We want a vending machine that spins cotton candy on a stick while the customer watches, with no staff. It's for malls, cinemas and play centres. We sell through dealers, who install and repair it with ordinary hand tools, about 200 a year. Works cost has to stay near 3,500 euros, so nothing that needs a big order to pay back.

It has to roll through an 800 x 2,000 mm doorway, take no more than 950 mm of width and 700 mm of depth, and weigh 150 kg at most. It mustn't tip on a 10 degree slope. Power is one 220 V, 50 Hz socket, 1,700 W. It has to take the units our dealers stock: a 21.5 inch touch screen (opening 476 x 268 mm), a coin acceptor (plate 66 x 122, body 40 x 92, 120 deep) and a note acceptor (plate 100 x 112, body 68 x 80, 130 deep). Sticks are paper, 7 x 350 mm.

A serving is 40 g of sugar in one of four colours, a ball at least 200 mm across, in the customer's hand within five minutes of paying. Rate whatever holds it for 0.1 kg. One fill should last 40 servings, even if they all want pink. Children will use it, so nobody may reach anything hot or spinning, and whatever they touch while being served should take a 30 N push. Sugar gets everywhere, so whatever touches it must rinse itself or come out for washing.

The designer's answer:

**What the numbers ask for**

Forty servings of 40 g is 1.6 kg, and any one colour may have to supply all of it. So each colour gets a 2.4 litre canister, which holds about 2 kg. Five minutes must cover loading the stick, heating, winding, cleaning and cooling. I allow two minutes for winding. The arm's load case is 0.1 kg of candy at full stretch, plus a 30 N push on the stick's holder while the hatch is open.

**Who handles the stick**

A stick magazine and a delivery flap would need at least two more drives, and both could jam with sugar. Instead the customer opens a hatch, pushes a stick into a sprung chuck, shuts the hatch and later takes the candy out the same way. The front is taken by the screen, the payment column and the window, so the hatch sits in the left side. Its opening is 357 x 479 mm, which passes a ball of 260 mm. The price is that the left side must stay free for a 353 mm door.

**Winding in a cloud of sugar**

The stick must be held in the rising threads, moved along, tilted and stood upright. Linear slides would do it, but their whole length lies in airborne sugar. A bought six-axis robot would take most of the cost aim. Three parallel pivots and a spinning chuck are enough, and each pivot needs only one 17 x 23 mm lip seal.

The links are 150 and 120 mm long, and the chuck's mouth is 135 mm from the wrist. The worst static torque at the shoulder, by estimated masses, is (0.2×0.075 + 0.81×0.15 + 0.15×0.21 + 0.81×0.27 + 0.45×0.33 + 0.1×0.65)×9.81 = 5.9 N m. A stepper with a 40:1 planetary gear is rated at 8. The elbow needs 2.3 N m and the wrist 0.6. Both get the same 25:1 unit, rated at 3, so the dealer stocks one spare.

With the hatch open the drives are dead and the brakes hold 0.5 N m at each motor: 20 N m at the shoulder, 12.5 at the others. A 30 N push on the jaws at full stretch gives 30×0.41 + 5.9 = 18.2 N m at the shoulder and 30×0.26 + 2.3 = 10.1 at the elbow.

The links are milled from aluminium 6061. The upper arm is 36 x 14 mm with a 24 x 10 pocket, and 18.2 N m puts 18,200/2,384 = 8 MPa on it. A 30 N push from front to back, across its thin way, puts 30×380/499 = 23 MPa on it. The wrist plate's 20 x 5 mm spine gets most, 30×117/71 = 49 MPa at its screw hole. The alloy yields at about 240, so the shaft seats set the upper arm's size, not strength.

The chuck turns at 600 rpm, falling to 300 as the ball grows. A 40 g ball at 0.1 m radius has 0.0004 kg m², so 0.08 N m makes that change in 0.2 s.

**Heat and sugar into a spinning cup**

The cup is 100 mm across and runs at 5,000 rpm. A heating element inside it would need 1,200/220 = 5.5 A through slip rings, beside sugar and rinse water. A stationary induction coil 2 mm under the cup has no contacts. Cup and cap are therefore magnetic stainless steel 430. With their bolts they weigh about 0.69 kg, so with an estimated 900 W reaching them they gain 200 K in 0.69×460×200/900 = 71 s.

Sugar dropped from above would need a tube in the middle of the threads. It comes from below instead, blown up a fixed tube through the hollow spindle. At 60 l/min the air moves at 20 m/s in the tube's 8 mm bore.

A brushless motor drives the spindle by a 40:32 belt, which leaves 0.36×0.8 = 0.29 N m at the cup. With about 0.00125 kg m² it runs up in 0.00125×524/0.29 = 2.3 s, before drag. One gram of sugar stuck to the cup's wall pulls with 0.001×0.041×524² = 11 N. That becomes about 37 N at the upper of two 6003 bearings, which is little beside its rating of about 6,000 N. Heat is the greater danger to them, so water circulates through their aluminium block.

**Four colours, one hose**

Each canister stands on an acetal feeder with a stainless screw. At 1.4 g a turn and 35 rpm, 40 g takes 49 s, well inside the winding time. All four feeders lie on one air line to the head. The canisters lift off and the screws draw out to the rear for washing.

After each serving about 50 ml of water enters the feed air, flushes the cup's outlets and quenches it. Cooling from 220 to 60 °C takes out 51 kJ, and 50 ml of water can absorb 113 kJ as steam. Below 100 °C it no longer boils, so how fast the last 13 kJ leave is to be tested. The 3 litre tank's float trips with 0.33 litre left, so it gives 53 rinses.

**A cabinet from flat sheet**

Pressed panels need dies that 200 machines a year can't pay for. The cabinet is laser-cut and folded steel, 1.5 mm on a 3 mm base pan, located by tabs, welded and powder-coated. The large rounded corners are rolled. The arm's motor covers and spindle housing are printed in ABS for the same reason. Turned and milled parts are mostly kept to the head, the arm and the feeders.

The screen sits above the window, and both acceptors share a column at the left, 202 mm deep inside, against the note acceptor's 130. Four braked castors stand near the corners. If only three touch and the weight lies midway, the two on one diagonal carry (130+8+3)/2 = 70.5 kg each, of their 75, with sugar and water aboard. That is thin on an estimate; if the scales say more, stronger castors are needed.

**Cutting the power, leading the cables**

The hatch latch lets go only when the cup reads under 60 °C and stands still. The thermocouple has a plug of its own kind, type K with flat pins: swapped with a float switch's, a hot cup would read cold and the latch would open. The stop button, the contacts of the front and rear doors and the latch's switch lie in series with one contactor, which drops heater, drives and well fan. The button sits on the front, left of the screen and 1,360 mm up; on the back it would be out of a customer's reach when the machine stands at a wall. The arm's moving cables hang in free loops of 290, 275 and 260 mm from sockets in the chamber wall to a clip on the elbow's cover. Arm and pumps wait while the head runs up, so the 24 V supply gives about 12 of its 14.6 A.

**Building and mending it**

The welded cabinet is coated first. The sugar unit slides in from the rear, the head comes complete on its plate, then the arm, the doors and the electrics panel through the roof. The head lifts out through the well once the loose trim ring, four nuts and the feed hose under the tub are off. Its three water hoses pull off. Its leads plug into the tub's end, except for the earth lead, which is screwed on. The arm comes off with four screws; these need a pin-type security key.

**Check against the brief**

- Width: met, 828 mm with the stick holders, 840 with a castor's pedal turned outward.
- Depth: met, 626 mm from stop button to main switch, 641 with a castor's pedal turned to the rear, without the mains plug; behind the main switch 74 mm are left for an angled one.
- Doorway: met, passing end-on at 641 mm deep and 1,768 high.
- Mass: 130 kg by estimate, 141 filled; to be weighed.
- Slope: to be tested. With castors turned inward, a centre of mass over the cabinet's middle may lie up to 190/tan 10° = 1,080 mm high.
- Power: 1,200 + (12×24 + 6×12)/0.87 = 1,610 W by the ratings, with supplies of about 87% efficiency. The margin is thin, so it is to be measured.
- Screen, acceptors and sticks: met; the cut-outs are 476 x 268, 42 x 94 and 70 x 82 mm, and the chuck takes 6 to 8 mm.
- Ball and five minutes: to be tested. Heating and winding take about 190 s, which leaves 110 for loading the stick, the rinse and cooling.
- Four colours and 40 servings: met on sugar, 50 of one colour. Water gives 53 rinses, but the mist nozzle draws on the same tank, so this is to be tested.
- 0.1 kg: met by the sums. All three pivots hold it at full stretch. With the stick level it puts 0.1×9.81×0.25 = 0.25 N m on the jaws. Two O-rings would press these together with only 16 N and, acting 14.5 mm from the grip's edge, hold 16×0.0145 = 0.23 N m. So there are four, which press with 32 N and hold 32×0.0145 = 0.46. With friction estimated at 0.3, an angle of 17°, the stick then takes about 2×√2×32×tan(13°+17°) = 52 N to wedge the jaws open at their 13° lead-in, and 0.3×2×√2×32 = 27 N to pull out. Whether a child manages that, and the paper bears it, is to be tested.
- 30 N push: missed. At full stretch it puts more on the geared motors than the 11 and 4.4 N m they are sold for, and a push from front to back tilts their shafts in the bearings. Wedging a stick in at 52 N can even put 52×0.27 + 5 = 19 N m on the shoulder. Gears sold for more than 19 and 10.1 N m, with bearings to match, must replace them, at more weight and cost. The shoulder's brake, with only 20 N m against an estimated 19, must be checked again with that weight. Hatch, screen, acceptors and stop button have no sum yet and are to be tested.
- Nothing hot or spinning in reach: missed at the coil, else to be tested. The latch waits for the cup to cool and stop, but not for the coil below it, which can reach 120 °C and may stay hot beyond the 110 s left. A fixed guard, itself cool enough to touch, must keep fingers off the coil and still let its cooling air past. The latch's 60 °C must come down too: bare metal burns from about 55 °C within 10 s.
- Washing: missed in part. Canisters and feed screws come out and the cup rinses itself, but the feeders' air line is only blown through, and arm and chamber are wiped in place. How clean the outlets stay is to be tested. The feeders must lift out with their hoses; will the buyer accept wiping for the rest?
- Hand tools: met for changing whole units, with the security key that comes in each machine's box; the pressed-in bearings need a press, so their spindles must be sold as spares with bearings fitted.
- Cost: not costed. Hand loading, three pivots, shared motors and the absence of dies serve it.

Some weak spots remain. The main switch is on the back, out of a customer's reach when the machine stands at a wall. Children may press the stop button for fun, which ends a serving. Refilling means rolling it out. The drip tray catches drips, not a burst tank, and must grow to hold 3.5 litres. Not every mix of joint angles is free of walls, so the controller limits them, and in some poses the cable loops brush the wall or the arm's base; it must bar these too. Several like plugs on the board, and the arm's four at the chamber wall, can still be swapped. Each is labelled with the name of its socket, but needs a shape of its own.

**Still to do**

1. Work out the coil's guard, the stronger gears with their bearings and brakes, the latch's lower temperature, feeders that lift out, the larger drip tray and the plugs; the model that follows has none of them.
2. Release waits for these and for stop button, thermocouple plug and jaws, each tested, and for every test still open above.
3. Ask the buyer, then cost it all.

design.py (build123d, millimetres) builds the pieces and their assembly, and ends with product, the parts list, where each made piece names the folder of its shop programs. Its other words: bodies: what moves as one, the first standing still; joins: how the copies of a body hold; joints: a tree, each at 0 in the pose drawn; stops: copies that meet at the end of a range; loops: pins that close a linkage; couples: gears, screws, belts and cables; cables: drawn only; order: each copy with the way it comes from, and how far; show: about six seconds of the product at work; yearly: how many are made in a year; spec: the ratings, loads, sizes and flows of such a product; drives: what moves each axis; tools: tool points with their payload; unit: two parts of one bought reducer or screw. Part 1 of 6:

FILE: design.py
"""Narrow cotton candy vending machine: cabinet, four-axis winding arm, spinning head, sugar feed and electrics."""

import math

from build123d import *


CUT = Mode.SUBTRACT
LOW = (Align.CENTER, Align.CENTER, Align.MIN)
UP, DOWN, LEFT, RIGHT, FORE, AFT = (0, 0, 1), (0, 0, -1), (-1, 0, 0), (1, 0, 0), (0, -1, 0), (0, 1, 0)


def grid(u, v, du, dv):
    """Four points, du by dv apart, round (u, v)."""
    return [(u + i * du / 2, v + j * dv / 2) for i in (-1, 1) for j in (-1, 1)]


def polar(r, angle, u=0, v=0):
    return u + r * math.cos(math.radians(angle)), v + r * math.sin(math.radians(angle))


def ring(d, count, start=0):
    return [polar(d / 2, start + 360 * k / count) for k in range(count)]


def grown(box, by):
    """A rectangle (u0, u1, v0, v1), larger all round."""
    return box[0] - by, box[1] + by, box[2] - by, box[3] + by


# ---- Sheet and fasteners
T, THIN, STOUT, BASE_T = 1.5, 1, 2, 3
BEND_R = {THIN: 1, T: 2, STOUT: 2, BASE_T: 3}  # inside radius for each thickness
ROLLED_R = 13.5  # outside radius of the rolled corners
CLEAR = {3: 3.4, 4: 4.5, 5: 5.5, 6: 6.6}  # ISO 273
PITCH = {3: 0.5, 4: 0.7, 5: 0.8, 6: 1, 8: 1.25, 14: 1.5, 24: 1.5}
CLINCH = {3: (4.2, 6.3, 1.5), 4: (5.4, 7.9, 2), 5: (6.4, 8.7, 2), 6: (8.7, 11, 4)}  # hole, body, height
STANDOFF_D = {3: 4.2, 4: 7.1}
STANDOFF_L = 10
GROMMET, SMALL_GROMMET, LEAD_GROMMET = (20, 15, 25), (12, 8, 16), (8, 5, 11)  # hole, bore, flange
GROMMET_HOLE, WELD_FOOT = GROMMET[0], (10, 0.8)  # foot of a weld stud: across, high
ARM_SOCKET, TUB_SOCKET = (16, 19, 18), (21, 26, 24)  # circular connectors: thread, flange, nut across flats
SOCKET_FRONT, SOCKET_REAR, PLUG_L, PLUG_KNEE, PLUG_SIDE = 11.5, 12, 44, 26, 24  # from the panel's back; an angled plug's knee, and its reach sideways
TAB, TAB_PLAY = 20, 0.2  # tabs in slots locate the cabinet's inner sheets for welding

# ---- Cabinet: x across, y to the rear, z up
HALF, FRONT, BODY, BACK = 400, -300, -255, 280
FLOOR, DECK, LINTEL, ROOF, CROWN = 80, 550, 1213, 1548, 1570  # the front stands higher than the roof
INNER, SKIN, SOLE, CEILING = HALF - T, FRONT + T, FLOOR + BASE_T, LINTEL + T
ROOF_R, SEAM, BASE_RIM, JAMB = 40, -280, 40, 26
STEP_X, STEP_Z, STEP_R = -153, 1524, 17  # the front is lower under the sign's left end
FRONT_TOP = [(HALF, CROWN, ROLLED_R), (STEP_X, CROWN, ROLLED_R), (STEP_X, STEP_Z, STEP_R)]
NOTCH_X, NOTCH_Z, NOTCH_R = -263, 558, 119  # centre and radius of the curve round the payment column
SCREEN = (-116, 360, 1257, 1525)
SCREEN_AT = ((SCREEN[0] + SCREEN[1]) / 2, (SCREEN[2] + SCREEN[3]) / 2)
SCREEN_STUDS = (524, 200)
SPEAKER, SPEAKER_D, SPEAKER_EARS = (-208, 1295), 40, [(-15, 16), (15, 16)]
COIN, COIN_PLATE, COIN_BODY, COIN_BOLTS = (-338, 543), (66, 122), (40, 92, 120), (50, 106)
BILL, BILL_PLATE, BILL_BODY, BILL_BOLTS = (-240, 547), (100, 112), (68, 80, 130), (84, 96)
PAY_BOLTS = grid(*COIN, *COIN_BOLTS) + grid(*BILL, *BILL_BOLTS)
PAY_PLATE_T = 3
LIGHT_PANEL, PANE_T, LAP = (-245, 185, 1282, 1490), 4, 10
WINDOW, WINDOW_BORDER = (-205, 117, 580, 1160), 16
WINDOW_STUDS = [*grid(-44, 870, 220, 596), *grid(-44, 870, 338, 400)]
HOLDERS, HOLDER_Z, HOLDER = (-89, 51), 462, (28, 55, 22)  # front faces; top; reach, width, depth
WALL_Y, PILLAR_X, PILLAR_Y = 220, 240, 135
VENT_Z, VENT_SLOT, VENT_PITCH, VENT_COUNT = 1178, (18, 4), (9, 22), (21, 2)
PILLAR_HOLES = grid(299, 724, 46, 186)
COLUMN_X, CASH_Y, CASH_SHELVES, TROUGH_Z = -160, -95, (268, 635), 440
APRON_TABS, PILLAR_TABS, CASH_TABS = (-20, 300), (280, 360), (-340, -220)
CASH_BOX, CASH_BOX_AT = (190, 108, 90), (-275, -201)
ROOF_HATCH, ROOF_SCREWS = (-300, 300, -200, 190), [*grid(0, -5, 560, 412), (0, -211), (0, 201)]
EXHAUST, EXHAUST_HATCH, INLET, INLET_SCREWS = (90, 1150), (220, 140), (300, 1300), 42
EXHAUST_SCREWS = grid(*EXHAUST, EXHAUST_HATCH[0] + 20, EXHAUST_HATCH[1] - 20)
EXHAUST_DUCT, DUCT_LEAD = (EXHAUST[0] - 103, EXHAUST[0] + 103, EXHAUST[1] - 62, EXHAUST[1] + 62), (170, 250)  # inside
BREAKER, BREAKER_BOX, STOP, STOP_D, STOP_TRAVEL = (215, 1420), (50, 96, 62), (-310, 1360), 22, 5  # main switch on the back, stop button on the front
BREAKER_SCREWS = (BREAKER_BOX[0] + 16, BREAKER_BOX[1])
FRONT_DUCT, LAMP_DUCT, SIGN_DUCT = (-350, -272), (-40, -225), (-230, -274)
TIE_RAILS, TIE_RAIL_Y, TIE_RAIL_H, TIE_SLOTS = (555, 1250), 254, 24, (20, 39)  # by the rear door and under the roof; slots: pitch, count
DOUBLER = (CASH_Y + 5, WALL_Y, 565, 675)  # behind the arm's base
CASTORS, CASTOR_TURN = grid(0, 7, 688, 454), 50
CASTOR_PLATE, CASTOR_HOLES, CASTOR_T, WHEEL_D, WHEEL_W, TRAIL = 70, 54, 2.5, 60, 30, 20
CASTOR_BOLTS = [p for c in CASTORS for p in grid(*c, CASTOR_HOLES, CASTOR_HOLES)]

# ---- Doors
DOOR_LEFT, DOOR_LOW, DOOR_TOP, DOOR_BACK, DOOR_R, DOOR_SEAM = -247, 87, 1198, -275, 135, 640
DOOR_WINDOW, DOOR_WINDOW_R, DOOR_CORNER = (-205, 339, 125, 1157), 176, 14
DOOR_LOCK, PIVOT, DOOR_SWING, HINGE_POST = (-231, 722), (380, -287), 110, -270  # the right side reaches forward to the door
DOOR_BOX, LINER_LAP = DOOR_BACK - T, LAP + 1  # the frame is a closed box round the pane
PIN_BLOCK, PIN_BLOCK_END = (24, 16, 12), 6  # tapped M6, so far from one end
STAY_FOOT, STAY_HEAD, STAY_SLEEVE_L = (-70, BODY - PIN_BLOCK[1] / 2), (254, DOOR_BACK + PIN_BLOCK[1] / 2), 280
BUFFERS, DOOR_EARTHS = [(-107, 130), (-107, 500)], ((390, 320), (370, 200))  # earth studs on the apron and on the door
STRAP_SAG = 20  # the earth strap turns so far under the door's stud
PANE_EDGE, NOTCH_EDGE = grown(DOOR_WINDOW, LINER_LAP), NOTCH_X + DOOR_WINDOW_R - LINER_LAP
CLIP, CLIP_SCREW = (17, 10, 40), 10.5  # leg on the liner, foot on the pane, length
CLIP_ROWS = [(RIGHT, [(PANE_EDGE[0], z) for z in (850, 1050)]), (DOWN, [(x, PANE_EDGE[3]) for x in (-70, 200)]),
             (LEFT, [(PANE_EDGE[1], z) for z in (1040, 770)]), (LEFT, [(PANE_EDGE[1], z) for z in (510, 240)]),
             (UP, [(x, PANE_EDGE[2]) for x in (230, 20)]), (RIGHT, [(NOTCH_EDGE, z) for z in (250, 480)])]  # each faces into the window
DOOR_SEAL_W, DOOR_SEAL_IN, DOOR_SEAL_X, SEAL_PRESS, JAMB_X = 7, 1.5, 360, 0.3, 349  # width, inset from the door's edge, hinge side
BUSH = [(4.05, -3, 0.2), (5.5, -3, 0.3), (5.5, 0), (9, 0), (9, 4, 0.3), (4.05, 4, 0.3)]
BUSH_HOLE, PIVOT_D = 11.2, 8
GAP, HINGE_GAP, HINGE_SUNK = 2, 2.3, 0.5  # round a flush door; each side of its hinge pin; pin under the face
HINGE_L, HINGE_LEAF, HINGE_STUD, HINGE_STUDS = 300, 20, 12, (-120, 0, 120)
HATCH, HATCH_WINDOW, HATCH_KNOB = (-246, 107, 680, 1155), (-188, 75, 708, 1129), (-165, 917)
HATCH_PANE = (HATCH_WINDOW[0] - WINDOW_BORDER, HATCH_WINDOW[1] + LAP, *grown(HATCH_WINDOW, WINDOW_BORDER)[2:])
HATCH_STUD_LINE = grown(HATCH_WINDOW, WINDOW_BORDER / 2)
HATCH_STUDS = [(y, z) for y in (-150, 40) for z in HATCH_STUD_LINE[2:]] + [(HATCH_STUD_LINE[0], z) for z in (800, 1035)]  # flush
CASH_DOOR, CASH_LOCK = (-262, -122, 272, 629), (-233, 451)
REAR_DOOR, REAR_LOCK, REAR_CONTACT = (-360, 360, 130, 530), (-331, 330), (-250, 15)  # contact: x, each half from the door's top edge
KEEPER, KEEPER_R, KEEPER_L, KEEPER_LAP = 18, 2, 50, 6  # square tube behind each flush door
CASH_RIB_Y, CASH_RIB_L = -208, 330  # the same tube stiffens the cash door
LATCH, LATCH_STUDS, LATCH_STROKE, LATCH_RISE = (-250, 917), [(-16, -19), (-16, 19)], 10, 13

# ---- Sign
SIGN_LEFT, SIGN_RIGHT, SIGN_TOP, SIGN_R, SIGN_RIM, SIGN_GAP = -398, 336, 1768, 92, 20, 3
SIGN_FACE_T, SIGN_RIM_T, SIGN_POST = 3, 5, 35
SIGN_SEAM = 1620
SIGN_SCREWS = [(-276, 1758), (-28, 1758), (220, 1758), (326, 1655), (220, 1583), (-28, 1583), (-276, 1537), (-388, 1630)]
SIGN_FLANGE, SIGN_BOLTS = (-380, 320, CROWN - 15, 1680), grid(-30, 1630, 560, 70)  # the roof's flange rises behind the sign

# ---- Well and spinning head; the head's z counts from the underside of its plate
WELL, WELL_D, TRIM_D, TRIM_T, SKIRT_H = (90, -40), 238, 302, 3, 88
DECK_HOLE, HOOP_SEAM = WELL_D + 6, 0.2
TUB, TUB_Z, DRAIN = (-60, 240, BODY + T, 95), 330, (-20, -170)
GUTTER_X, TUB_FALL, TUB_COLLAR = 0, 3, (16, 1.5, 325, 347)  # the floor falls so many degrees to a gutter; tube: diameter, wall, from, to
DRAIN_CUP = [(4, -28), (5, -28, 0.3), (5, -10), (12.5, -6), (12.5, 0), (11, 0), (11, -4), (4, -8)]  # for a hose of 10
WELL_FAN, TUB_DUCTS, TUB_SOCKETS = (WELL[0], 440), [(-35, 368), (0, 368)], [(216, z) for z in (372, 445, 490)]  # motor, coil, thermocouple
NOZZLE, NOZZLE_TILT, NOZZLE_L, NOZZLE_BRACKET = (-25, WELL[1], 450), 20, 40, (24, 22, 12)  # bracket: width, leg, past the nozzle
VALVES, VALVE_BLOCK, VALVE_SCREWS = (-25, 455), (76, 36, 30), (-33, 33)
FAN, FAN_T, FAN_HOLES = 120, 25, 105
RAIL_Z, RAIL, MOUNT_D, MOUNT_H, MOUNTS = 410, (30, 15), 20, 15, (80, 170)
HEAD_Z, HEAD_PLATE_T, HEAD_EARTH = RAIL_Z + MOUNT_H, 4, (-15, -75)
BLOCK, BLOCK_H, BLOCK_SCREWS, BLOCK_LIP, BLOCK_NECK, COOLING = 60, 55, 44, 5, 30, (-24, -36)
BLOCK_THREADS, BARB_THREAD = (12, 10), 8  # depths: from above, from below; for the hose barbs
HEAD_BEARING, HEAD_BEARINGS = (17, 35, 10), (-50, -15)  # 6003
SEAT_R, PASSAGE_R = 17.01 / 2, 6  # the bearings' seats are ground to m5
HEAD_SPINDLE = [(PASSAGE_R, -55, 0.3), (SEAT_R, -55, 0.5), (SEAT_R, -40), (10.5, -40, 0.3), (10.5, -15, 0.3), (SEAT_R, -15),
                (SEAT_R, -4, 0.3), (7.98, -4), (7.98, 50, 0.5), (PASSAGE_R, 50, 0.3)]
HEAD_SEAL, HEAD_SEAL_Z, HEAD_SEAL_PRESS = (16, 10, 4), 60, 0.15  # it runs on the feed tube, in a spigot that stands above the cup's floor
HEAD_HUB = [(8, 30, 0.5), (14, 30, 0.5), (14, 52), (27, 52, 0.5), (27, 57, 0.3), (10.98, 57), (10.98, 64, 0.5), (HEAD_SEAL[0] / 2, 64, 0.3),
            (HEAD_SEAL[0] / 2, HEAD_SEAL_Z), (PASSAGE_R, HEAD_SEAL_Z), (PASSAGE_R, 50), (8, 50)]
HUB_SET_Z, CUP_Z, CUP_R, CUP_H, CUP_FLOOR, CUP_THREAD, CAP_T = 38, 57, 50, 20, 3, 9, 3
CUP = [(11, 0, 0.3), (CUP_R, 0, 0.5), (CUP_R, CUP_H), (41, CUP_H), (41, CUP_FLOOR, 1), (11, CUP_FLOOR, 0.3)]
DEFLECTOR = [(0, -5), (22, -5), (22, -3.5), (8, -3.5), (8, 0, 0.3), (0, 0)]  # under the cap, wider than its vents
CUP_SCREWS, CAP_CIRCLE, CAP_BOLTS, CAP_HOLE, OUTLET = ring(42, 4, 45), 91, 24, 4.2, (4, 0.3)  # the close holes centre the cap; outlets: width, depth
CAP_VENTS, CAP_VENT_D = ring(30, 6), 6
BEARING_SPACER = [(15, -40, 0.3), (17.45, -40, 0.3), (17.45, -15, 0.3), (15, -15, 0.3)]
FEED_CAP_Z, FEED_BOSS_R, FEED_BOSS_Z, FEED_RECESS_Z = -60, 17, -75, -57
FEED_CAP = [(5.02, FEED_BOSS_Z), (FEED_BOSS_R, FEED_BOSS_Z, 0.5), (FEED_BOSS_R, FEED_CAP_Z), (29, FEED_CAP_Z, 0.5), (29, -BLOCK_H), (17.45, -BLOCK_H),
            (17.45, -50, 0.3), (15, -50), (15, FEED_RECESS_Z), (5.02, FEED_RECESS_Z)]
FEED_CAP_SCREWS, FEED_TUBE = ring(48, 4, 45), (10, 1, -125, 67)  # tube: diameter, wall, from, to
WEEP_HOLES, WEEP_D, RINSE_Z, RINSE_D = ring(23, 3, 30), 6, -68, 3
BELT_CENTRES, PULLEY_Z, HEAD_TEETH, MOTOR_TEETH, BELT_PITCH = 85.4, 6, 32, 40, 3  # HTD 3M, 279 long
HEAD_MOTOR_SCREWS, HEAD_MOTOR_PILOT = grid(BELT_CENTRES, 0, 47.14, 47.14), 38.1  # NEMA 23 face
BELT_TRAVEL = (-3, 1)  # the motor slides in slots, to fit the belt and to tighten it
GUARD, GUARD_FOOT, GUARD_SCREWS = (-30, 115, 31, 28), (62, 100, 14), [(85, -39), (85, 39)]  # from, to, half width, height; from, to, width
POST_R, POST_H, GUIDE_D, GUIDE_H, HEATER_BORE = 58, 30, 160, 40, 56
POSTS, GUIDE_Z = ring(2 * POST_R, 3, 60), HEAD_PLATE_T + POST_H
HEATER_Z, HEATER_R, HEATER_H, HEATER_EAR, HEATER_LEAD = GUIDE_Z + STOUT, CUP_R - 1, 19, 3, (0, -62)  # the cup overhangs its coil
PROBE_AT = polar(42, 240)

# ---- Arm: x along each link, z along the pivots toward the front, z = 0 on the gearboxes' faces
SHOULDER, ARM_Y = (-355, 642), 4
UPPER_L, FORE_L, UPPER_ANGLE, FORE_ANGLE = 150, 120, -45, 105
STICK_ANGLE = 14
ELBOW = polar(UPPER_L, UPPER_ANGLE, *SHOULDER)
WRIST = polar(FORE_L, FORE_ANGLE, *ELBOW)
LINK_T, HUB_Z, HUB_T, UPPER_W, FORE_W, FORE_R = 8, 9, 14, 36, 52, 5
UPPER_POCKET, FORE_POCKET = (88, 24, 10), (56, 36, 5)  # length, width, depth
GEAR_D, GEAR_L, GEAR_PILOT, GEAR_SCREWS, COLLAR_D, SHAFT_D = 42, 50, 28, ring(35, 4), 17, 12  # planetary gear on a NEMA 17 stepper
PILOT_DEPTH, GEAR_THREAD, GEAR_COUNTERBORE, SEAL, KEYWAY = 2.5, 8, (8, 4.5), (23, 3), (4, 7.8)  # keyway DIN 6885
SHOULDER_RATIO, JOINT_RATIO, BRAKE_L, MOTOR_REAR_SCREWS = 40, 25, 28, [(-15.5, -15.5), (15.5, 15.5)]  # the brake sits on the motor's rear end
SHOULDER_MOTOR_L, JOINT_MOTOR_L = 48 + BRAKE_L, 34 + BRAKE_L
HOME, HOME_TIP, FLAG_R, FLAG_ANGLE = (18.5, 18.5), HUB_Z - 0.6, 30, 95  # each switch is set 0.6 off what it senses
COVER_L, COVER_WALL = GEAR_L + JOINT_MOTOR_L + 12, 2
BOX_HALF, BOX_REACH, BOX_BACK = 33, 28, -151  # the base box, about the shoulder
BOX_WALL = BASE_T - INNER - SHOULDER[0]
BOX_SCREWS, BASE_COVER_SCREWS, BOX_THREAD, COVER_THREAD = (-24, 16), (-9, 9), 7, 5.5
ARM_BOLTS = grid(23, SHOULDER[1], 26, 42)
ARM_SOCKETS = [polar(65, 108 - 27 * k, *SHOULDER) for k in range(4)]  # shoulder, elbow, wrist, spin
LOOM_CLIP, LEAD_CLIP = (12, 17), (5, 8)  # P-clips on the elbow's and on the wrist's cover: bore, from there to the screw
LOOM_CLIP_TURN, LEAD_CLIP_TURN = 30, -120  # each about its screw, from the forearm's length
P_CLIP_W, P_CLIP_T, P_CLIP_HOLE, P_CLIP_END, M3_WASHER = 10, 1.5, 3.2, 4.5, (7, 3.2, 0.5)
LOOM_LAY = [polar(3.15, 207), polar(3.15, 63), polar(3.65, -45)]  # the cables to elbow, wrist and spin motor, squeezed in their clip
HUB_CAP = [(2.25, 0), (13, 0, 0.3), (13, 7, 1.5), (4, 7), (4, 3), (2.25, 3)]
# Spindle: z along the stick from the wrist's axis, x toward the front
SPINDLE_Z, SPINE_W, SPINE_T, SPINE_X, WRIST_HUB_D = 44, 20, 5, -18, 26
SPIN_FACE, SPIN_SCREWS, FLANGE_END, FLANGE_MID, SPINE_SCREWS = 46, grid(0, 0, 26, 26), 58, 52, (-5.5, 5.5)  # NEMA 14 face
NOSE_SEAT = 20.99  # M7, for the nose bearing
SLEEVE = [(11, SPIN_FACE, 0.3), (23, SPIN_FACE, 0.5), (23, FLANGE_END, 0.5), (14, FLANGE_END), (14, 90, 0.5), (NOSE_SEAT / 2, 90, 0.3), (NOSE_SEAT / 2, 85),
          (9.25, 85), (9.25, FLANGE_END), (7, FLANGE_END), (7, 48.5), (11, 48.5)]
NOSE_BEARING, NOSE_BEARING_Z, SLEEVE_THREAD = (12, 21, 5), 85, 7  # 6801
NOSE_R, POCKET_R, POCKET_Z, MOUTH, CHUCK_SET_Z, JAW_SCREW_Z, SPOT_FACE = 18, 13, 99, 135, 62, 118, (6.5, 1)
CHUCK = [(2.5, 56), (5.9, 56, 0.5), (5.9, 84), (6, 84.5), (6, 90), (7.25, 90), (7.25, 95), (NOSE_R, 95, 0.5), (NOSE_R, MOUTH, 0.5),
         (POCKET_R, MOUTH, 0.5), (POCKET_R, POCKET_Z), (0, POCKET_Z), (0, 68), (2.5, 68)]
STICK_D, STICK_L, JAW_RINGS, JAW_GROOVE, JAW_CORD = 7, 350, (102, 106, 123, 127), (17, 2.8), 2.3  # rings of 14 x 2.5, stretched: they press with 32 N
JAW_R, JAW_SPLIT, JAW_VEE = 11, 1, STICK_D - 0.06  # the free jaw can move 2 each way, so sticks of 6 to 8 are gripped
JAW_TIP, JAW_CONE, JAW_HOLES = 141, (3, 14, 13), (2.5, 4.5)  # lead-in: small radius, length, half angle; holes in the fixed and in the free jaw
SHELL_R, SHELL_WALL, CONE_FROM, CONE_TO, SHELL_SCREW_Z = 28, 2, 55, 94, 24
FLOSS_Z, FLOSS = 278, [(STICK_D / 2 + 0.03, 0), (40, 0), (76, 8), (112, 33), (130, 74), (128, 128), (101, 169), (60, 186), (19, 192), (1, 207)]

# ---- Sugar and water; a feeder's z runs along its screw to the rear, y points down
TRAY_POST = 25
TRAY_Z, TRAY, TRAY_WALL = FLOOR + TRAY_POST, (-235, 345, 101, 262), 62
TRAY_SCREWS = grid(50, 205, 540, 70)
FEEDERS, FEEDER_RISE = [-55 + 115 * k for k in range(4)], 38
FEEDER_W, FEEDER_TOP, FEEDER_FROM, FEEDER_TO, FEEDER_BORE, FEEDER_DEPTH = 40, 24, 14, 114, 20.2, 88
FEEDER_IN, FEEDER_SOCKET, FEEDER_SCREWS, FEEDER_THREAD = (86, 20), (25.4, 12), [(-11, 60), (11, 100)], 12
NECK_RING, NECK_GLAND, AUGER_SEAL = (25, 2), (28.3, 2.6), (28, 4)  # the O-ring is squeezed 17%; the seal's seat
AIRWAY, AIR_THREAD, CHUTE_D, CHUTE_SLOPE = (23, 43), (14, 12), 10, 45  # y and z of the cross bore; its thread at each end
AUGER_R, FLIGHT_R, AUGER_CORE, AUGER_LEAD, AUGER_GROOVE, AUGER_FLIGHTS = 10, 9.7, 5, 12, 9, (38, 100)  # 1.4 g a turn
AUGER_LAND, TONGUE, DOG_SLOT, DOG_SET_Z = (13.5, 24), (5, 5, 10), (7, 4.5), -4  # land: from, to; tongue: thick, from, to; slot: wide, from
AUGER = [(0, TONGUE[1]), (8, TONGUE[1], 0.5), (8, TONGUE[2]), (AUGER_R, AUGER_LAND[0]), (AUGER_R, AUGER_LAND[1]), (AUGER_CORE - 0.3, AUGER_LAND[1]),
         (AUGER_CORE - 0.3, AUGER_FLIGHTS[0]), (FLIGHT_R, AUGER_FLIGHTS[0]), (FLIGHT_R, AUGER_FLIGHTS[1]), (3.9, AUGER_FLIGHTS[1]), (3.9, 116, 0.5), (0, 116)]
DOG = [(3, -11, 0.3), (9, -11, 0.5), (9, 9.5, 0.5), (3, 9.5)]
END_THREAD, END_RELIEF = (24, 10), (21.6, 3)  # the feeder's end plug: M24 x 1.5, depth; its relief: diameter, width
END_PLUG = [(4, 100.3), (AUGER_R, 100.3, 0.5), (AUGER_R, 105), (END_THREAD[0] / 2, 105, 1), (END_THREAD[0] / 2, FEEDER_TO), (16, FEEDER_TO), (16, 122, 0.5),
            (0, 122), (0, 117), (4, 117)]
AUGER_START, AUGER_TURNS, AUGER_GAP, FEED_MOTOR_OFF = 28.5, 6, 15, 7
FEED_MOTOR_SCREWS = [polar(15.5, a, 0, FEED_MOTOR_OFF) for a in (0, 60, 120, 180)]
BIN, BIN_H, BIN_WALL, BIN_FUNNEL, BIN_NECK = 108, 270, 2, 100, (22, 11)  # 2.4 litres, 2 kg of sugar; neck: bore, length
GATE_BOX, GATE_Z, GATE_STROKE = (20, -42, 16, 12), (5, 7), 25  # half width, from, to, height
AIR_PUMP, AIR_PUMP_FEET, AIR_PUMP_FOOT_T, AIR_OUTLET = (-175, 10), (92, 100), 3, (60, 110)  # outlet: behind the middle, high
AIR_PUMP_STUDS = grid(*AIR_PUMP, *AIR_PUMP_FEET)
WATER_PUMP, WATER_PUMP_H, PUMP_SCREWS = (-190, 208), 45, (-30, 30)
TANK_TRAY, TANK_TRAY_AT = (142, 346, 30), (-314, 88)
WASTE_TANK, WATER_TANK, TANK_NECK, TANKS = (130, 200, 165), (130, 134, 215), (48, 20), [(TANK_TRAY_AT[0], y) for y in (18, 189)]

# ---- Electrics
PANEL, PANEL_Z = (-285, 285, -180, 170), CEILING + STANDOFF_L + T
PANEL_SCREWS = grid(0, -5, 546, 326)
SUPPLY_24, SUPPLY_24_SIZE, SUPPLY_24_HOLES = (-160, -90), (215, 115, 30), (150, 50)
SUPPLY_12, SUPPLY_12_SIZE, SUPPLY_12_HOLES = (-205, 50), (129, 97, 30), (105, 77)
DIN_RAIL, DIN_L, DIN_SCREWS, DIN_PLACES = (90, -100), 190, (-85, 85), (-50, 50)  # EN 60715, 35 x 7.5
INDUCTION, INDUCTION_SIZE, INDUCTION_SCREWS, INDUCTION_FAN = (235, -102), (120, 88, 55), (-54, 54), 48
DRIVER, DRIVER_SCREWS, EARTH = (222, 70), (-44, 44), (250, -30)
BOARD_AT, BOARD, BOARD_T = (30, 75), (250, 120), 1.6
BOARD_HOLES = [(x, y) for x in (-119, 0, 119) for y in (-54, 54)]
PLUG_ROW, MIDDLE_ROW = 52, -5
PLUGS = {**{name: (-100 + 26 * k, PLUG_ROW) for k, name in enumerate(("shoulder", "elbow", "wrist", "spin"))},
         **{name: (14 + 12 * k, PLUG_ROW) for k, name in enumerate(("sugar 1", "sugar 2", "sugar 3", "sugar 4", "well fan", "air", "water", "exhaust"))},
         **{name: (52 + 13 * k, MIDDLE_ROW) for k, name in enumerate(("water level", "waste level", "stick", "mist", "rinse"))},
         **{name: (x, -PLUG_ROW) for name, x in (("drive power", -104), ("power", -87), ("screen", -72), ("coin", -59), ("bill", -45), ("climate", -32),
                                                 ("probe", -16), ("heater", 14), ("head", 30), ("doors", 50), ("stop", 61), ("contactor", 74),
                                                 ("rear door", 85), ("latch", 98))}}
CLIMATE, CABINET_EARTH, LAMP_L, SIDE_LAMP_L, SIDE_LAMP_X = (300, 40), (315, 120), 500, 300, -335
STICK_SENSOR = (-280, ARM_Y - SPINDLE_Z)


# ======== Sketch helpers

def at_x(x):
    """Sketch plane with y across and z up; it extrudes toward +x."""
    return Plane.YZ.offset(x)


def at_y(y):
    """Sketch plane with x across and z up; it extrudes toward the front."""
    return Plane.XZ.offset(-y)


def at_z(z):
    return Plane.XY.offset(z)


def on(point, way, x=None):
    """A place at point whose z runs along way."""
    return Plane(origin=point, z_dir=way, x_dir=x).location


def rounded(corners):
    """Lines and arcs once round the corners (u, v) or (u, v, radius)."""
    points, stops = [Vector(c[0], c[1]) for c in corners], []
    for k, (corner, p) in enumerate(zip(corners, points)):
        a, b = (points[k - 1] - p).normalized(), (points[(k + 1) % len(points)] - p).normalized()
        r, half = (corner[2] if len(corner) > 2 else 0), math.radians(a.get_angle(b)) / 2
        stops.append([p + a * (r / math.tan(half)), p + (a + b).normalized() * (r / math.sin(half) - r), p + b * (r / math.tan(half))] if r else [p])
    edges = []
    for here, following in zip(stops, stops[1:] + stops[:1]):
        edges += [Edge.make_three_point_arc(*here)] if len(here) == 3 else []
        edges += [Edge.make_line(here[-1], following[0])] if (following[0] - here[-1]).length > 1e-5 else []
    return Wire(edges)


def outline(*corners, mode=Mode.ADD):
    add(Face(rounded(corners)), mode=mode)


def panel(u0, u1, v0, v1, r=0, mode=Mode.ADD):
    outline((u0, v0, r), (u1, v0, r), (u1, v1, r), (u0, v1, r), mode=mode)


def holes(points, d):
    add([Face(Wire.make_circle(d / 2, Plane((u, v, 0)))) for u, v in points], mode=CUT)


def folded(*path, t=T):
    """Section of bent sheet. The path is one face of it and the metal lies to its left; a corner without a radius is a brake bend."""
    points = [Vector(c[0], c[1]) for c in path]
    lefts = [Vector(0, 0, 1).cross((b - a).normalized()) for a, b in zip(points, points[1:])]
    near, far = [], []
    for corner, p, a, b in zip(path, points, lefts[:1] + lefts, lefts + lefts[-1:]):
        turn = round(a.cross(b).Z, 6)
        r = corner[2] if len(corner) > 2 else BEND_R.get(t, t) + t * (turn > 0)
        q = p + (a + b) * (t / (1 + a.dot(b)))
        near.append((p.X, p.Y, r if turn else 0))
        far.append((q.X, q.Y, r - math.copysign(t, turn) if turn else 0))
    outline(*near, *far[::-1])


def chamfered(profile):
    """The points of a turned profile; a corner (r, z, size) is chamfered."""
    points = []
    for k, corner in enumerate(profile):
        p = Vector(*corner[:2])
        ends = [Vector(*profile[(k + step) % len(profile)][:2]) for step in (-1, 1)]
        points += [p + (end - p).normalized() * corner[2] for end in ends] if len(corner) > 2 else [p]
    return [(p.X, p.Y) for p in points]


def half_section(profile):
    return Plane.XZ * Face(rounded(chamfered(profile)))


def bore(points, d, z0, z1):
    """Flat-bottomed holes along z."""
    extrude([Face(Wire.make_circle(d / 2, Plane((u, v, z0)))) for u, v in points], z1 - z0, dir=UP, mode=CUT)


def drilled(mouth, way, d, depth):
    """A drilled hole, with its point, from the mouth along way."""
    add(on(mouth, way) * Solid.revolve(half_section([(0, -1), (d / 2, -1), (d / 2, depth), (0, depth + 0.3 * d)]), 360, Axis.Z), mode=CUT)


def tapped(mouth, way, d, depth):
    """A blind thread of that depth, in a core hole three pitches deeper."""
    core, end = (d - PITCH[d]) / 2, depth + 3 * PITCH[d]
    profile = [(0, -1), (d / 2, -1), (d / 2, depth), (core, depth), (core, end), (0, end + 0.6 * core)]
    add(on(mouth, way) * Solid.revolve(half_section(profile), 360, Axis.Z), mode=CUT)


def lock_hole(u, v, play=0.2):
    """Cut-out of a cam lock: 19 with two flats 16 apart."""
    add(Pos(u, v) * (Face(Wire.make_circle((19 + play) / 2)) & Face(Wire.make_rect(22, 16 + play))), mode=CUT)


def notch(r, x):
    """The curve round the payment column, from x down to where it runs upright."""
    start = math.acos((x - NOTCH_X) / r)
    return [(x, NOTCH_Z + r * math.sin(start)), (NOTCH_X + r, NOTCH_Z + r * math.tan(start / 2), r)]


def door_hole(door):
    """Opening of a flush door that is hinged at its second edge."""
    return door[0] - GAP, door[1] + HINGE_GAP, door[2] - GAP, door[3] + GAP


def tabs(places, face, z0, z1):
    """On a sheet that lies behind y = face."""
    for x in places:
        block(x - TAB / 2, x + TAB / 2, face, face + T, z0, z1)


def tab_slots(places, face, z0, z1, width=T + TAB_PLAY):
    for x in places:
        block(x - (TAB + TAB_PLAY) / 2, x + (TAB + TAB_PLAY) / 2, face - TAB_PLAY / 2, face - TAB_PLAY / 2 + width, z0, z1, CUT)


def tub_floor(x):
    return TUB_Z + (x - GUTTER_X) * math.tan(math.radians(TUB_FALL))


def hinge_studs(door):
    return [(door[1] - HINGE_STUD, (door[2] + door[3]) / 2 + k) for k in HINGE_STUDS]


# ======== Cabinet: one weldment, most pieces drawn about the cabinet's origin

def make_base():
    edge, relief, flanges = INNER - 3 * BASE_T, BASE_T, (BODY + 13, BACK - 12)
    with BuildPart() as base:
        with BuildSketch(at_y(flanges[1])):
            folded((-INNER, FLOOR + BASE_RIM), (-INNER, FLOOR), (INNER, FLOOR), (INNER, FLOOR + BASE_RIM), t=BASE_T)
        extrude(amount=flanges[1] - flanges[0])
        with BuildSketch(at_x(-edge)):
            folded((SKIN, FLOOR), (BACK - T, FLOOR), (BACK - T, FLOOR + BASE_RIM), t=BASE_T)
        extrude(amount=2 * edge)
        with BuildSketch(at_z(FLOOR)):
            outline((-INNER, SKIN, 3), (INNER, SKIN, 3), (INNER, flanges[0] - relief), (-INNER, flanges[0] - relief))
        extrude(amount=BASE_T)
        bore(CASTOR_BOLTS, 6, FLOOR, SOLE)
        bore(AIR_PUMP_STUDS, 4, FLOOR, SOLE)
        bore(TRAY_SCREWS, STANDOFF_D[4], FLOOR, SOLE)
        bore([PIVOT], BUSH_HOLE, FLOOR, SOLE)
        tab_slots(APRON_TABS, BODY, FLOOR, SOLE, BASE_T)  # a tab bears on the front edge, and its weld fills the rest
        tab_slots(CASH_TABS, CASH_Y - T, FLOOR, SOLE, BASE_T)
    return base.part


def make_left_side():
    with BuildPart() as side:
        with BuildSketch(at_x(-HALF)):
            outline((SEAM, FLOOR), (BACK, FLOOR), (BACK, ROOF, ROOF_R), (BODY, ROOF), (BODY, STEP_Z), (SEAM, STEP_Z))
            for opening in (LIGHT_PANEL, door_hole(HATCH), door_hole(CASH_DOOR)):
                panel(*opening, r=1, mode=CUT)
            holes(ARM_BOLTS, CLEAR[5])
        extrude(amount=T)
    return side.part


def make_doubler():
    """Spreads the arm's load over the left side."""
    with BuildPart() as doubler:
        with BuildSketch(at_x(-INNER)):
            panel(*DOUBLER, r=3)
            holes(ARM_BOLTS, CLEAR[5])
        extrude(amount=BASE_T)
    return doubler.part


def make_right_side():
    with BuildPart() as side:
        with BuildSketch(at_x(INNER)):
            outline((HINGE_POST, FLOOR), (BACK, FLOOR), (BACK, ROOF, ROOF_R), (BODY, ROOF), (BODY, LINTEL), (HINGE_POST, LINTEL))
            panel(*WINDOW, r=3, mode=CUT)
            holes(WINDOW_STUDS, 4)
        extrude(amount=T)
    return side.part


def make_back():
    """Roof and back in one, rolled at the rear edge."""
    with BuildPart() as back:
        with BuildSketch(at_x(-INNER)):
            folded((BACK, FLOOR), (BACK, ROOF, ROOF_R), (BODY + T, ROOF), (BODY + T, CROWN))
        extrude(amount=2 * INNER)
        fillet(back.edges().filter_by(Axis.Y).group_by(Axis.Z)[-1], ROLLED_R - T)
        with BuildSketch(at_y(BODY + T)):
            panel(*SIGN_FLANGE, r=8)
            holes(SIGN_BOLTS, CLEAR[5])
        extrude(amount=T)
        with BuildSketch(at_z(ROOF)):
            panel(*ROOF_HATCH, r=10)
        extrude(amount=-T, mode=CUT)
        bore(ROOF_SCREWS, 3.2, ROOF - T, ROOF)
        with BuildSketch(at_y(BACK)):
            panel(*door_hole(REAR_DOOR), r=1)
            with Locations(EXHAUST):
                RectangleRounded(*EXHAUST_HATCH, 5)
            with Locations(*EXHAUST_SCREWS):
                Circle(1.6)
            with Locations((-100, 1380)), GridLocations(14, 150, 24, 2):  # air for the electrics: in by the lower row, out by the upper
                SlotOverall(70, 5, rotation=90)
            with Locations(INLET):  # IEC 60320 C20
                RectangleRounded(32.4, 24.4, 1)
                with GridLocations(INLET_SCREWS, 1, 2, 1):
                    Circle(1.1)
            with Locations(BREAKER):
                RectangleRounded(BREAKER_BOX[0] + 1, BREAKER_BOX[1] + 1, 1)
                with GridLocations(*BREAKER_SCREWS, 2, 2):
                    Circle(1.6)
        extrude(amount=T, mode=CUT)
    return back.part


def make_front():
    flat = -HALF + BEND_R[T] + T
    with BuildPart() as front:
        with BuildSketch(at_y(SKIN)):
            outline((flat, FLOOR), (NOTCH_X + NOTCH_R, FLOOR), *notch(NOTCH_R, NOTCH_X)[::-1], (NOTCH_X, LINTEL, ROLLED_R - T), (HALF, LINTEL), *FRONT_TOP,
                    (flat, STEP_Z))
            panel(*SCREEN, r=3, mode=CUT)
            for centre, size in ((COIN, COIN_BODY), (BILL, BILL_BODY)):
                with Locations(centre):
                    RectangleRounded(size[0] + 2, size[1] + 2, 1, mode=CUT)
            holes(PAY_BOLTS, CLEAR[4])
            holes([SPEAKER], SPEAKER_D - 8)
            holes([STOP], STOP_D + 0.3)
            holes([(SPEAKER[0] + u, SPEAKER[1] + v) for u, v in SPEAKER_EARS], CLEAR[3])
        extrude(amount=T)
        with BuildSketch(at_z(FLOOR)):  # return at the left edge
            folded((-HALF, SEAM), (-HALF, FRONT), (flat + 5, FRONT))
        extrude(amount=STEP_Z - FLOOR)
    return front.part


def make_front_cap():
    with BuildPart() as cap:
        with BuildSketch(at_y(BODY)):
            folded((HALF, CEILING), *FRONT_TOP, (-INNER + 1, STEP_Z))
        extrude(amount=BODY - SKIN)
        bore([SIGN_DUCT], GROMMET_HOLE, STEP_Z - T, STEP_Z)
    return cap.part


def make_lintel():
    """Reveal over the door and down its lock side."""
    with BuildPart() as lintel:
        with BuildSketch(at_y(BODY)):
            folded((NOTCH_X, NOTCH_Z + NOTCH_R), (NOTCH_X, LINTEL, ROLLED_R - T), (HALF, LINTEL))
        extrude(amount=BODY - SKIN)
        bore([PIVOT], BUSH_HOLE, LINTEL, CEILING)
        with BuildSketch(at_x(NOTCH_X)):  # slot for the lock's cam
            panel(FRONT + 29.2, FRONT + 36, DOOR_LOCK[1] - 12, DOOR_LOCK[1] + 45, r=1)
        extrude(amount=-T, mode=CUT)
    return lintel.part


def make_reveal():
    """Reveal round the payment column."""
    with BuildPart() as reveal:
        with BuildSketch(at_y(BODY)):
            folded((NOTCH_X + NOTCH_R, SOLE), notch(NOTCH_R, NOTCH_X)[1], (NOTCH_X - 12, NOTCH_Z + NOTCH_R))
        extrude(amount=BODY - SKIN)
    return reveal.part


def make_jamb():
    """Carries the door's seal above the deck."""
    inside, outside = NOTCH_R - T, NOTCH_R + JAMB
    with BuildPart() as jamb:
        with BuildSketch(at_y(BODY + T)):
            outline((NOTCH_X + inside, DECK), (NOTCH_X + outside, DECK), *notch(outside, NOTCH_X + JAMB)[::-1], (NOTCH_X + JAMB, LINTEL - JAMB, 10),
                    (JAMB_X, LINTEL - JAMB, 10), (JAMB_X, DECK), (INNER, DECK), (INNER, CEILING), (NOTCH_X - T, CEILING),
                    (NOTCH_X - T, NOTCH_Z + inside), notch(inside, NOTCH_X)[1])
        extrude(amount=T)
    return jamb.part


def make_deck():
    """Deck and apron in one."""
    with BuildPart() as deck:
        with BuildSketch(at_x(COLUMN_X)):
            folded((WALL_Y + T, DECK), (BODY, DECK), (BODY, SOLE))
        extrude(amount=INNER - COLUMN_X)
        bore([WELL], DECK_HOLE, DECK - T, DECK)
        tabs(APRON_TABS, BODY, FLOOR, SOLE)
        tab_slots(PILLAR_TABS, PILLAR_Y, DECK - T, DECK)
        with BuildSketch(at_y(BODY + T)), Locations(*BUFFERS):
            Circle(CLINCH[6][0] / 2)
        extrude(amount=T, mode=CUT)
    return deck.part


def make_trough():
    """The floor is lower under the arm, where the elbow dips"""
    with BuildPart() as trough:
        with BuildSketch(at_y(WALL_Y - 3)):
            folded((-INNER, TROUGH_Z), (COLUMN_X, TROUGH_Z), (COLUMN_X, DECK))
        extrude(amount=WALL_Y - 3 - CASH_Y)
        with BuildSketch(at_x(-INNER)):
            folded((CASH_Y, TROUGH_Z), (WALL_Y + T, TROUGH_Z), (WALL_Y + T, DECK))
        extrude(amount=COLUMN_X - 4.5 + INNER)
    return trough.part


def make_cash_wall():
    with BuildPart() as wall:
        with BuildSketch(at_z(SOLE)):
            folded((COLUMN_X, BODY + T), (COLUMN_X, CASH_Y), (-INNER, CASH_Y))
        extrude(amount=CASH_SHELVES[1] + T - SOLE)
        with BuildSketch(at_y(CASH_Y)):  # passes over the rim of the base
            panel(-INNER, -INNER + 7, SOLE, FLOOR + BASE_RIM + 1)
        extrude(amount=T, mode=CUT)
        tabs(CASH_TABS, CASH_Y - T, FLOOR, SOLE)
        with BuildSketch(at_y(CASH_Y)), Locations(*[(x, z + (T + TAB_PLAY) / 2) for x in CASH_TABS for z in CASH_SHELVES]):
            Rectangle(TAB + TAB_PLAY, T + TAB_PLAY)
        extrude(amount=T, mode=CUT)
    return wall.part


def make_cash_shelf():
    with BuildPart() as shelf:
        with BuildSketch():
            outline((-INNER, SKIN, 3), (COLUMN_X - 18, SKIN), (COLUMN_X - 18, BODY + 2), (COLUMN_X - T, BODY + 2), (COLUMN_X - T, CASH_Y - T, 3),
                    (-INNER, CASH_Y - T))
            holes([FRONT_DUCT], GROMMET_HOLE)
        extrude(amount=T)
        tabs(CASH_TABS, CASH_Y - T, 0, T)
    return shelf.part


def make_chamber_wall():
    with BuildPart() as wall:
        with BuildSketch(at_z(DECK)):
            folded((-INNER, WALL_Y), (PILLAR_X, WALL_Y), (PILLAR_X, PILLAR_Y), (INNER, PILLAR_Y))
        extrude(amount=CEILING - DECK)
        with BuildSketch(at_y(WALL_Y)):
            with Locations((WELL[0], VENT_Z)), GridLocations(*VENT_PITCH, *VENT_COUNT):
                SlotOverall(*VENT_SLOT, rotation=90)
            with Locations(*ARM_SOCKETS):
                Circle(ARM_SOCKET[0] / 2 + 0.1)
        extrude(amount=-T, mode=CUT)
        with BuildSketch(at_y(PILLAR_Y)):
            with Locations(*PILLAR_HOLES):
                Circle(2)
        extrude(amount=-T, mode=CUT)
        for z in (DECK - T, CEILING):
            tabs(PILLAR_TABS, PILLAR_Y, z, z + T)
    return wall.part


def make_ceiling():
    with BuildPart() as ceiling:
        with BuildSketch(at_x(-INNER)):
            folded((SKIN, CEILING), (WALL_Y + 5, CEILING), (WALL_Y + 5, CEILING + 18))
        extrude(amount=2 * INNER)
        fillet(ceiling.edges().filter_by(Axis.Z).group_by(Axis.Y)[0], 3)
        bore([FRONT_DUCT, LAMP_DUCT], GROMMET_HOLE, CEILING, CEILING + T)
        bore(PANEL_SCREWS, STANDOFF_D[4], CEILING, CEILING + T)
        bore([PIVOT], BUSH_HOLE, CEILING, CEILING + T)
        tab_slots(PILLAR_TABS, PILLAR_Y, CEILING, CEILING + T)
    return ceiling.part


TUB_SECTION = [(TUB[0], DECK - T), (TUB[0], TUB_Z), (GUTTER_X, TUB_Z), (TUB[1], tub_floor(TUB[1])), (TUB[1], DECK - T)]
VALVE_POINTS = [(VALVES[0], VALVES[1] + v) for v in VALVE_SCREWS]


def make_tub():
    """Air box and sump under the well; the apron closes its front"""
    with BuildPart() as tub:
        with BuildSketch(at_y(TUB[3])):
            folded(*TUB_SECTION)
        extrude(amount=TUB[3] - TUB[2])
        fillet(tub.edges().filter_by(Axis.X).group_by(Axis.Z)[-1].group_by(Axis.Y)[0], BEND_R[T])  # these corners lie in the apron's bend
        with Locations(Pos(*WELL, tub_floor(WELL[0]) + T / 2) * Rot(0, -TUB_FALL, 0)):
            Cylinder(TUB_COLLAR[0] / 2 + 0.1, 3 * T, mode=CUT)
        bore([DRAIN, *(polar(7, 60 * k, *DRAIN) for k in range(6))], 4, TUB_Z, TUB_Z + T)
    return tub.part


def make_tub_collar():
    """Stands above the sump, round the feed tube."""
    return make_tube(*TUB_COLLAR)


def make_tub_end():
    with BuildPart() as end:
        with BuildSketch(at_y(TUB[3] + T)):
            outline(*[(*corner, r) for corner, r in zip(TUB_SECTION, (0, BEND_R[T] + T, 0, BEND_R[T] + T, 0))])
            holes([WELL_FAN], FAN - 6)
            holes(grid(*WELL_FAN, FAN_HOLES, FAN_HOLES), 6)
            holes(TUB_DUCTS, GROMMET_HOLE)
            holes(TUB_SOCKETS, TUB_SOCKET[0] + 0.2)
            holes(VALVE_POINTS, CLINCH[4][0])
        extrude(amount=T)
    return end.part


NOZZLE_AT = Pos(*NOZZLE) * Rot(0, NOZZLE_TILT, 0)

def make_nozzle_bracket():
    """Aims the mist up between the skirt and the air guide, at the floss"""
    width, leg, past = NOZZLE_BRACKET
    knee = (TUB[0] + T, NOZZLE[2] - T / math.cos(math.radians(NOZZLE_TILT)) + (NOZZLE[0] - TUB[0] - T) * math.tan(math.radians(NOZZLE_TILT)))
    with BuildPart() as bracket:
        with BuildSketch(at_y(NOZZLE[1])):
            folded((knee[0], knee[1] + leg), knee, polar(math.dist(knee, NOZZLE[::2]) + past, -NOZZLE_TILT, *knee))
        extrude(amount=width / 2, both=True)
        with Locations(NOZZLE_AT):
            Cylinder(CLINCH[6][0] / 2, 4 * T, mode=CUT)
    return bracket.part


def make_head_rail():
    with BuildPart() as rail:
        with BuildSketch(at_x(TUB[0] + T - WELL[0])):
            folded((RAIL[0] / 2, -RAIL[1]), (RAIL[0] / 2, 0), (-RAIL[0] / 2, 0), (-RAIL[0] / 2, -RAIL[1]))
        extrude(amount=TUB[1] - TUB[0] - 2 * T)
        bore([(-MOUNTS[0] / 2, 0), (MOUNTS[0] / 2, 0)], CLINCH[6][0], -T, 0)
    return rail.part


def make_tie_rail():
    """The cables that drop behind the chamber wall are tied to it."""
    with BuildPart() as rail:
        with BuildSketch():
            folded((-INNER, BACK - 6), (-INNER, TIE_RAIL_Y), (INNER, TIE_RAIL_Y), (INNER, BACK - 6))
        extrude(amount=TIE_RAIL_H / 2, both=True)
        with BuildSketch(at_y(TIE_RAIL_Y + T)), GridLocations(TIE_SLOTS[0], 1, TIE_SLOTS[1], 1):
            SlotOverall(10, 4, rotation=90)
        extrude(amount=T, mode=CUT)
    return rail.part


def make_holder():
    """Bracket on the left side."""
    reach, width, depth = HOLDER
    with BuildPart() as holder:
        with BuildSketch(at_x(-reach)):
            folded((width, -depth), (width, 0), (0, 0), (0, -depth))
        extrude(amount=reach)
        with BuildSketch(at_y(width)):
            outline((-reach, -9), (-reach, -depth), (-8, -depth))
        extrude(amount=width, mode=CUT)
    return holder.part


def make_keeper(length=KEEPER_L):
    with BuildPart() as keeper:
        with BuildSketch():
            RectangleRounded(KEEPER, KEEPER, KEEPER_R)
            RectangleRounded(KEEPER - 2 * T, KEEPER - 2 * T, KEEPER_R - T, mode=CUT)
        extrude(amount=length / 2, both=True)
    return keeper.part


def make_cash_door_rib():
    return make_keeper(CASH_RIB_L)


def make_pan(length, width, height, t=THIN):
    """An open box folded from one blank, with its corners relieved."""
    x, y, corner = length / 2, width / 2, BEND_R[t] + t + 0.5
    with BuildPart() as pan:
        with BuildSketch(Plane.XZ):
            folded((-x, height), (-x, 0), (x, 0), (x, height), t=t)
        extrude(amount=y - corner, both=True)
        with BuildSketch(Plane.YZ):
            folded((-y, height), (-y, 0), (y, 0), (y, height), t=t)
        extrude(amount=x - corner, both=True)
    return pan.part


def make_cash_box():
    return make_pan(*CASH_BOX)


def make_tank_tray():
    width, length, height = TANK_TRAY
    with BuildPart() as tray:
        with BuildSketch(Plane.XZ):
            folded((-width / 2, height), (-width / 2, 0), (width / 2, 0), (width / 2, height), t=THIN)
        extrude(amount=length / 2, both=True)
    return tray.part


def make_tray_end():
    width, _, height = TANK_TRAY
    with BuildPart() as end:
        with BuildSketch(Plane.XZ):
            outline((-width / 2, height), (-width / 2, 0, 2 * THIN), (width / 2, 0, 2 * THIN), (width / 2, height))
        extrude(amount=THIN / 2, both=True)
    return end.part


def make_roof_lid():
    with BuildPart() as lid:
        with BuildSketch():
            panel(*grown(ROOF_HATCH, 20), r=10)
            holes(ROOF_SCREWS, 4.8)
        extrude(amount=T)
    return lid.part


def make_fan_plate():
    """Carries the exhaust fan; the vent's filter is changed through its opening"""
    with BuildPart() as plate:
        with BuildSketch(at_y(BACK + T)):
            with Locations(EXHAUST):
                RectangleRounded(EXHAUST_HATCH[0] + 40, EXHAUST_HATCH[1] + 20, 8)
                with GridLocations(9, 46, 10, 2):
                    SlotOverall(42, 5, rotation=90, mode=CUT)
            holes(grid(*EXHAUST, FAN_HOLES, FAN_HOLES), 6)
            holes(EXHAUST_SCREWS, 4.8)
        extrude(amount=T)
    return plate.part


DUCT_L = BACK - WALL_Y - T - 0.5


def make_exhaust_duct():
    """Reaches from the fan plate to the chamber wall, round filter and fan"""
    x0, x1, z0, z1 = EXHAUST_DUCT
    with BuildPart() as duct:
        with BuildSketch(at_y(BACK)):
            folded((x1, z1), (x1, z0), (x0, z0), (x0, z1))
        extrude(amount=DUCT_L)
    return duct.part


def make_duct_lid():
    with BuildPart() as lid:
        with BuildSketch(at_z(EXHAUST_DUCT[3])):
            panel(*grown(EXHAUST_DUCT, T)[:2], BACK - DUCT_L, BACK)
            holes([DUCT_LEAD], SMALL_GROMMET[0])
        extrude(amount=T)
    return lid.part


def make_light_panel():
    with BuildPart() as pane:
        with BuildSketch(Plane.YZ):
            panel(*grown(LIGHT_PANEL, LAP), r=5)
        extrude(amount=SIGN_FACE_T)
    return pane.part


def make_side_pane():
    with BuildPart() as pane:
        with BuildSketch(Plane.YZ):
            panel(*grown(WINDOW, WINDOW_BORDER), r=5)
            holes(WINDOW_STUDS, 5)
        extrude(amount=PANE_T)
    return pane.part


def make_pane_frame(pane, window, studs):
    with BuildPart() as frame:
        with BuildSketch(Plane.YZ):
            panel(*pane, r=5)
            panel(*window, r=3, mode=CUT)
            holes(studs, CLEAR[4])
        extrude(amount=T)
    return frame.part


def make_window_frame():
    return make_pane_frame(grown(WINDOW, WINDOW_BORDER), WINDOW, WINDOW_STUDS)


def make_speaker_grille():
    with BuildPart() as grille:
        with BuildSketch():
            Circle(SPEAKER_D / 2)
            with Locations(*SPEAKER_EARS):
                Circle(5.5)
            holes(SPEAKER_EARS, CLEAR[3])
            holes([(0, 0), *ring(10, 6), *ring(19, 12), *ring(28, 18)], 2)
        extrude(amount=T)
    return grille.part


# ======== Doors

def door_outline():
    return [(HALF, DOOR_TOP, ROLLED_R), (DOOR_LEFT, DOOR_TOP, ROLLED_R), *notch(DOOR_R, DOOR_LEFT), (NOTCH_X + DOOR_R, DOOR_LOW, ROLLED_R),
            (HALF, DOOR_LOW, ROLLED_R)]


def door_window(lap):
    x0, x1, z0, z1 = grown(DOOR_WINDOW, lap)
    r = DOOR_WINDOW_R - lap
    return [(x1, z1, DOOR_CORNER), (x0, z1, DOOR_CORNER), *notch(r, x0), (NOTCH_X + r, z0, DOOR_CORNER), (x1, z0, DOOR_CORNER)]


def make_door_face(y, lap, lock_play):
    with BuildPart() as face:
        with BuildSketch(at_y(y)):
            outline(*door_outline())
            outline(*door_window(lap), mode=CUT)
            lock_hole(*DOOR_LOCK, lock_play)
        extrude(amount=T)
    return face.part


def make_door_frame():
    return make_door_face(SKIN, 0, 0.2)


def make_door_back():
    return make_door_face(DOOR_BACK, LINER_LAP, 1)


CLIPS = [on((x, SKIN + PANE_T, z), way, AFT) for way, points in CLIP_ROWS for x, z in points]


def make_door_strip(*path):
    """A wall of the door's box."""
    with BuildPart() as strip:
        with BuildSketch(at_y(DOOR_BOX)):
            folded(*path)
        extrude(amount=DOOR_BOX - SKIN)
        bore([PIVOT], PIVOT_D + 1, DOOR_LOW, DOOR_LOW + T)
        bore([PIVOT], PIVOT_D + 1, DOOR_TOP - T, DOOR_TOP)
        with Locations(*[clip * Pos(CLIP_SCREW, 0) for clip in CLIPS]):
            Cylinder(CLINCH[4][0] / 2, 4 * T, mode=CUT)
    return strip.part


def make_door_upper_rim():
    corners = door_outline()
    return make_door_strip((HALF, DOOR_SEAM), *corners[:2], (DOOR_LEFT, corners[2][1] + T))


def make_door_lower_rim():
    return make_door_strip(*door_outline()[2:], (HALF, DOOR_SEAM))


def make_door_upper_liner():
    corners = door_window(LINER_LAP)
    return make_door_strip(corners[2], corners[1], corners[0], (corners[0][0], DOOR_SEAM))


def make_door_lower_liner():
    corners = door_window(LINER_LAP)
    return make_door_strip((corners[0][0], DOOR_SEAM), *corners[:1:-1])
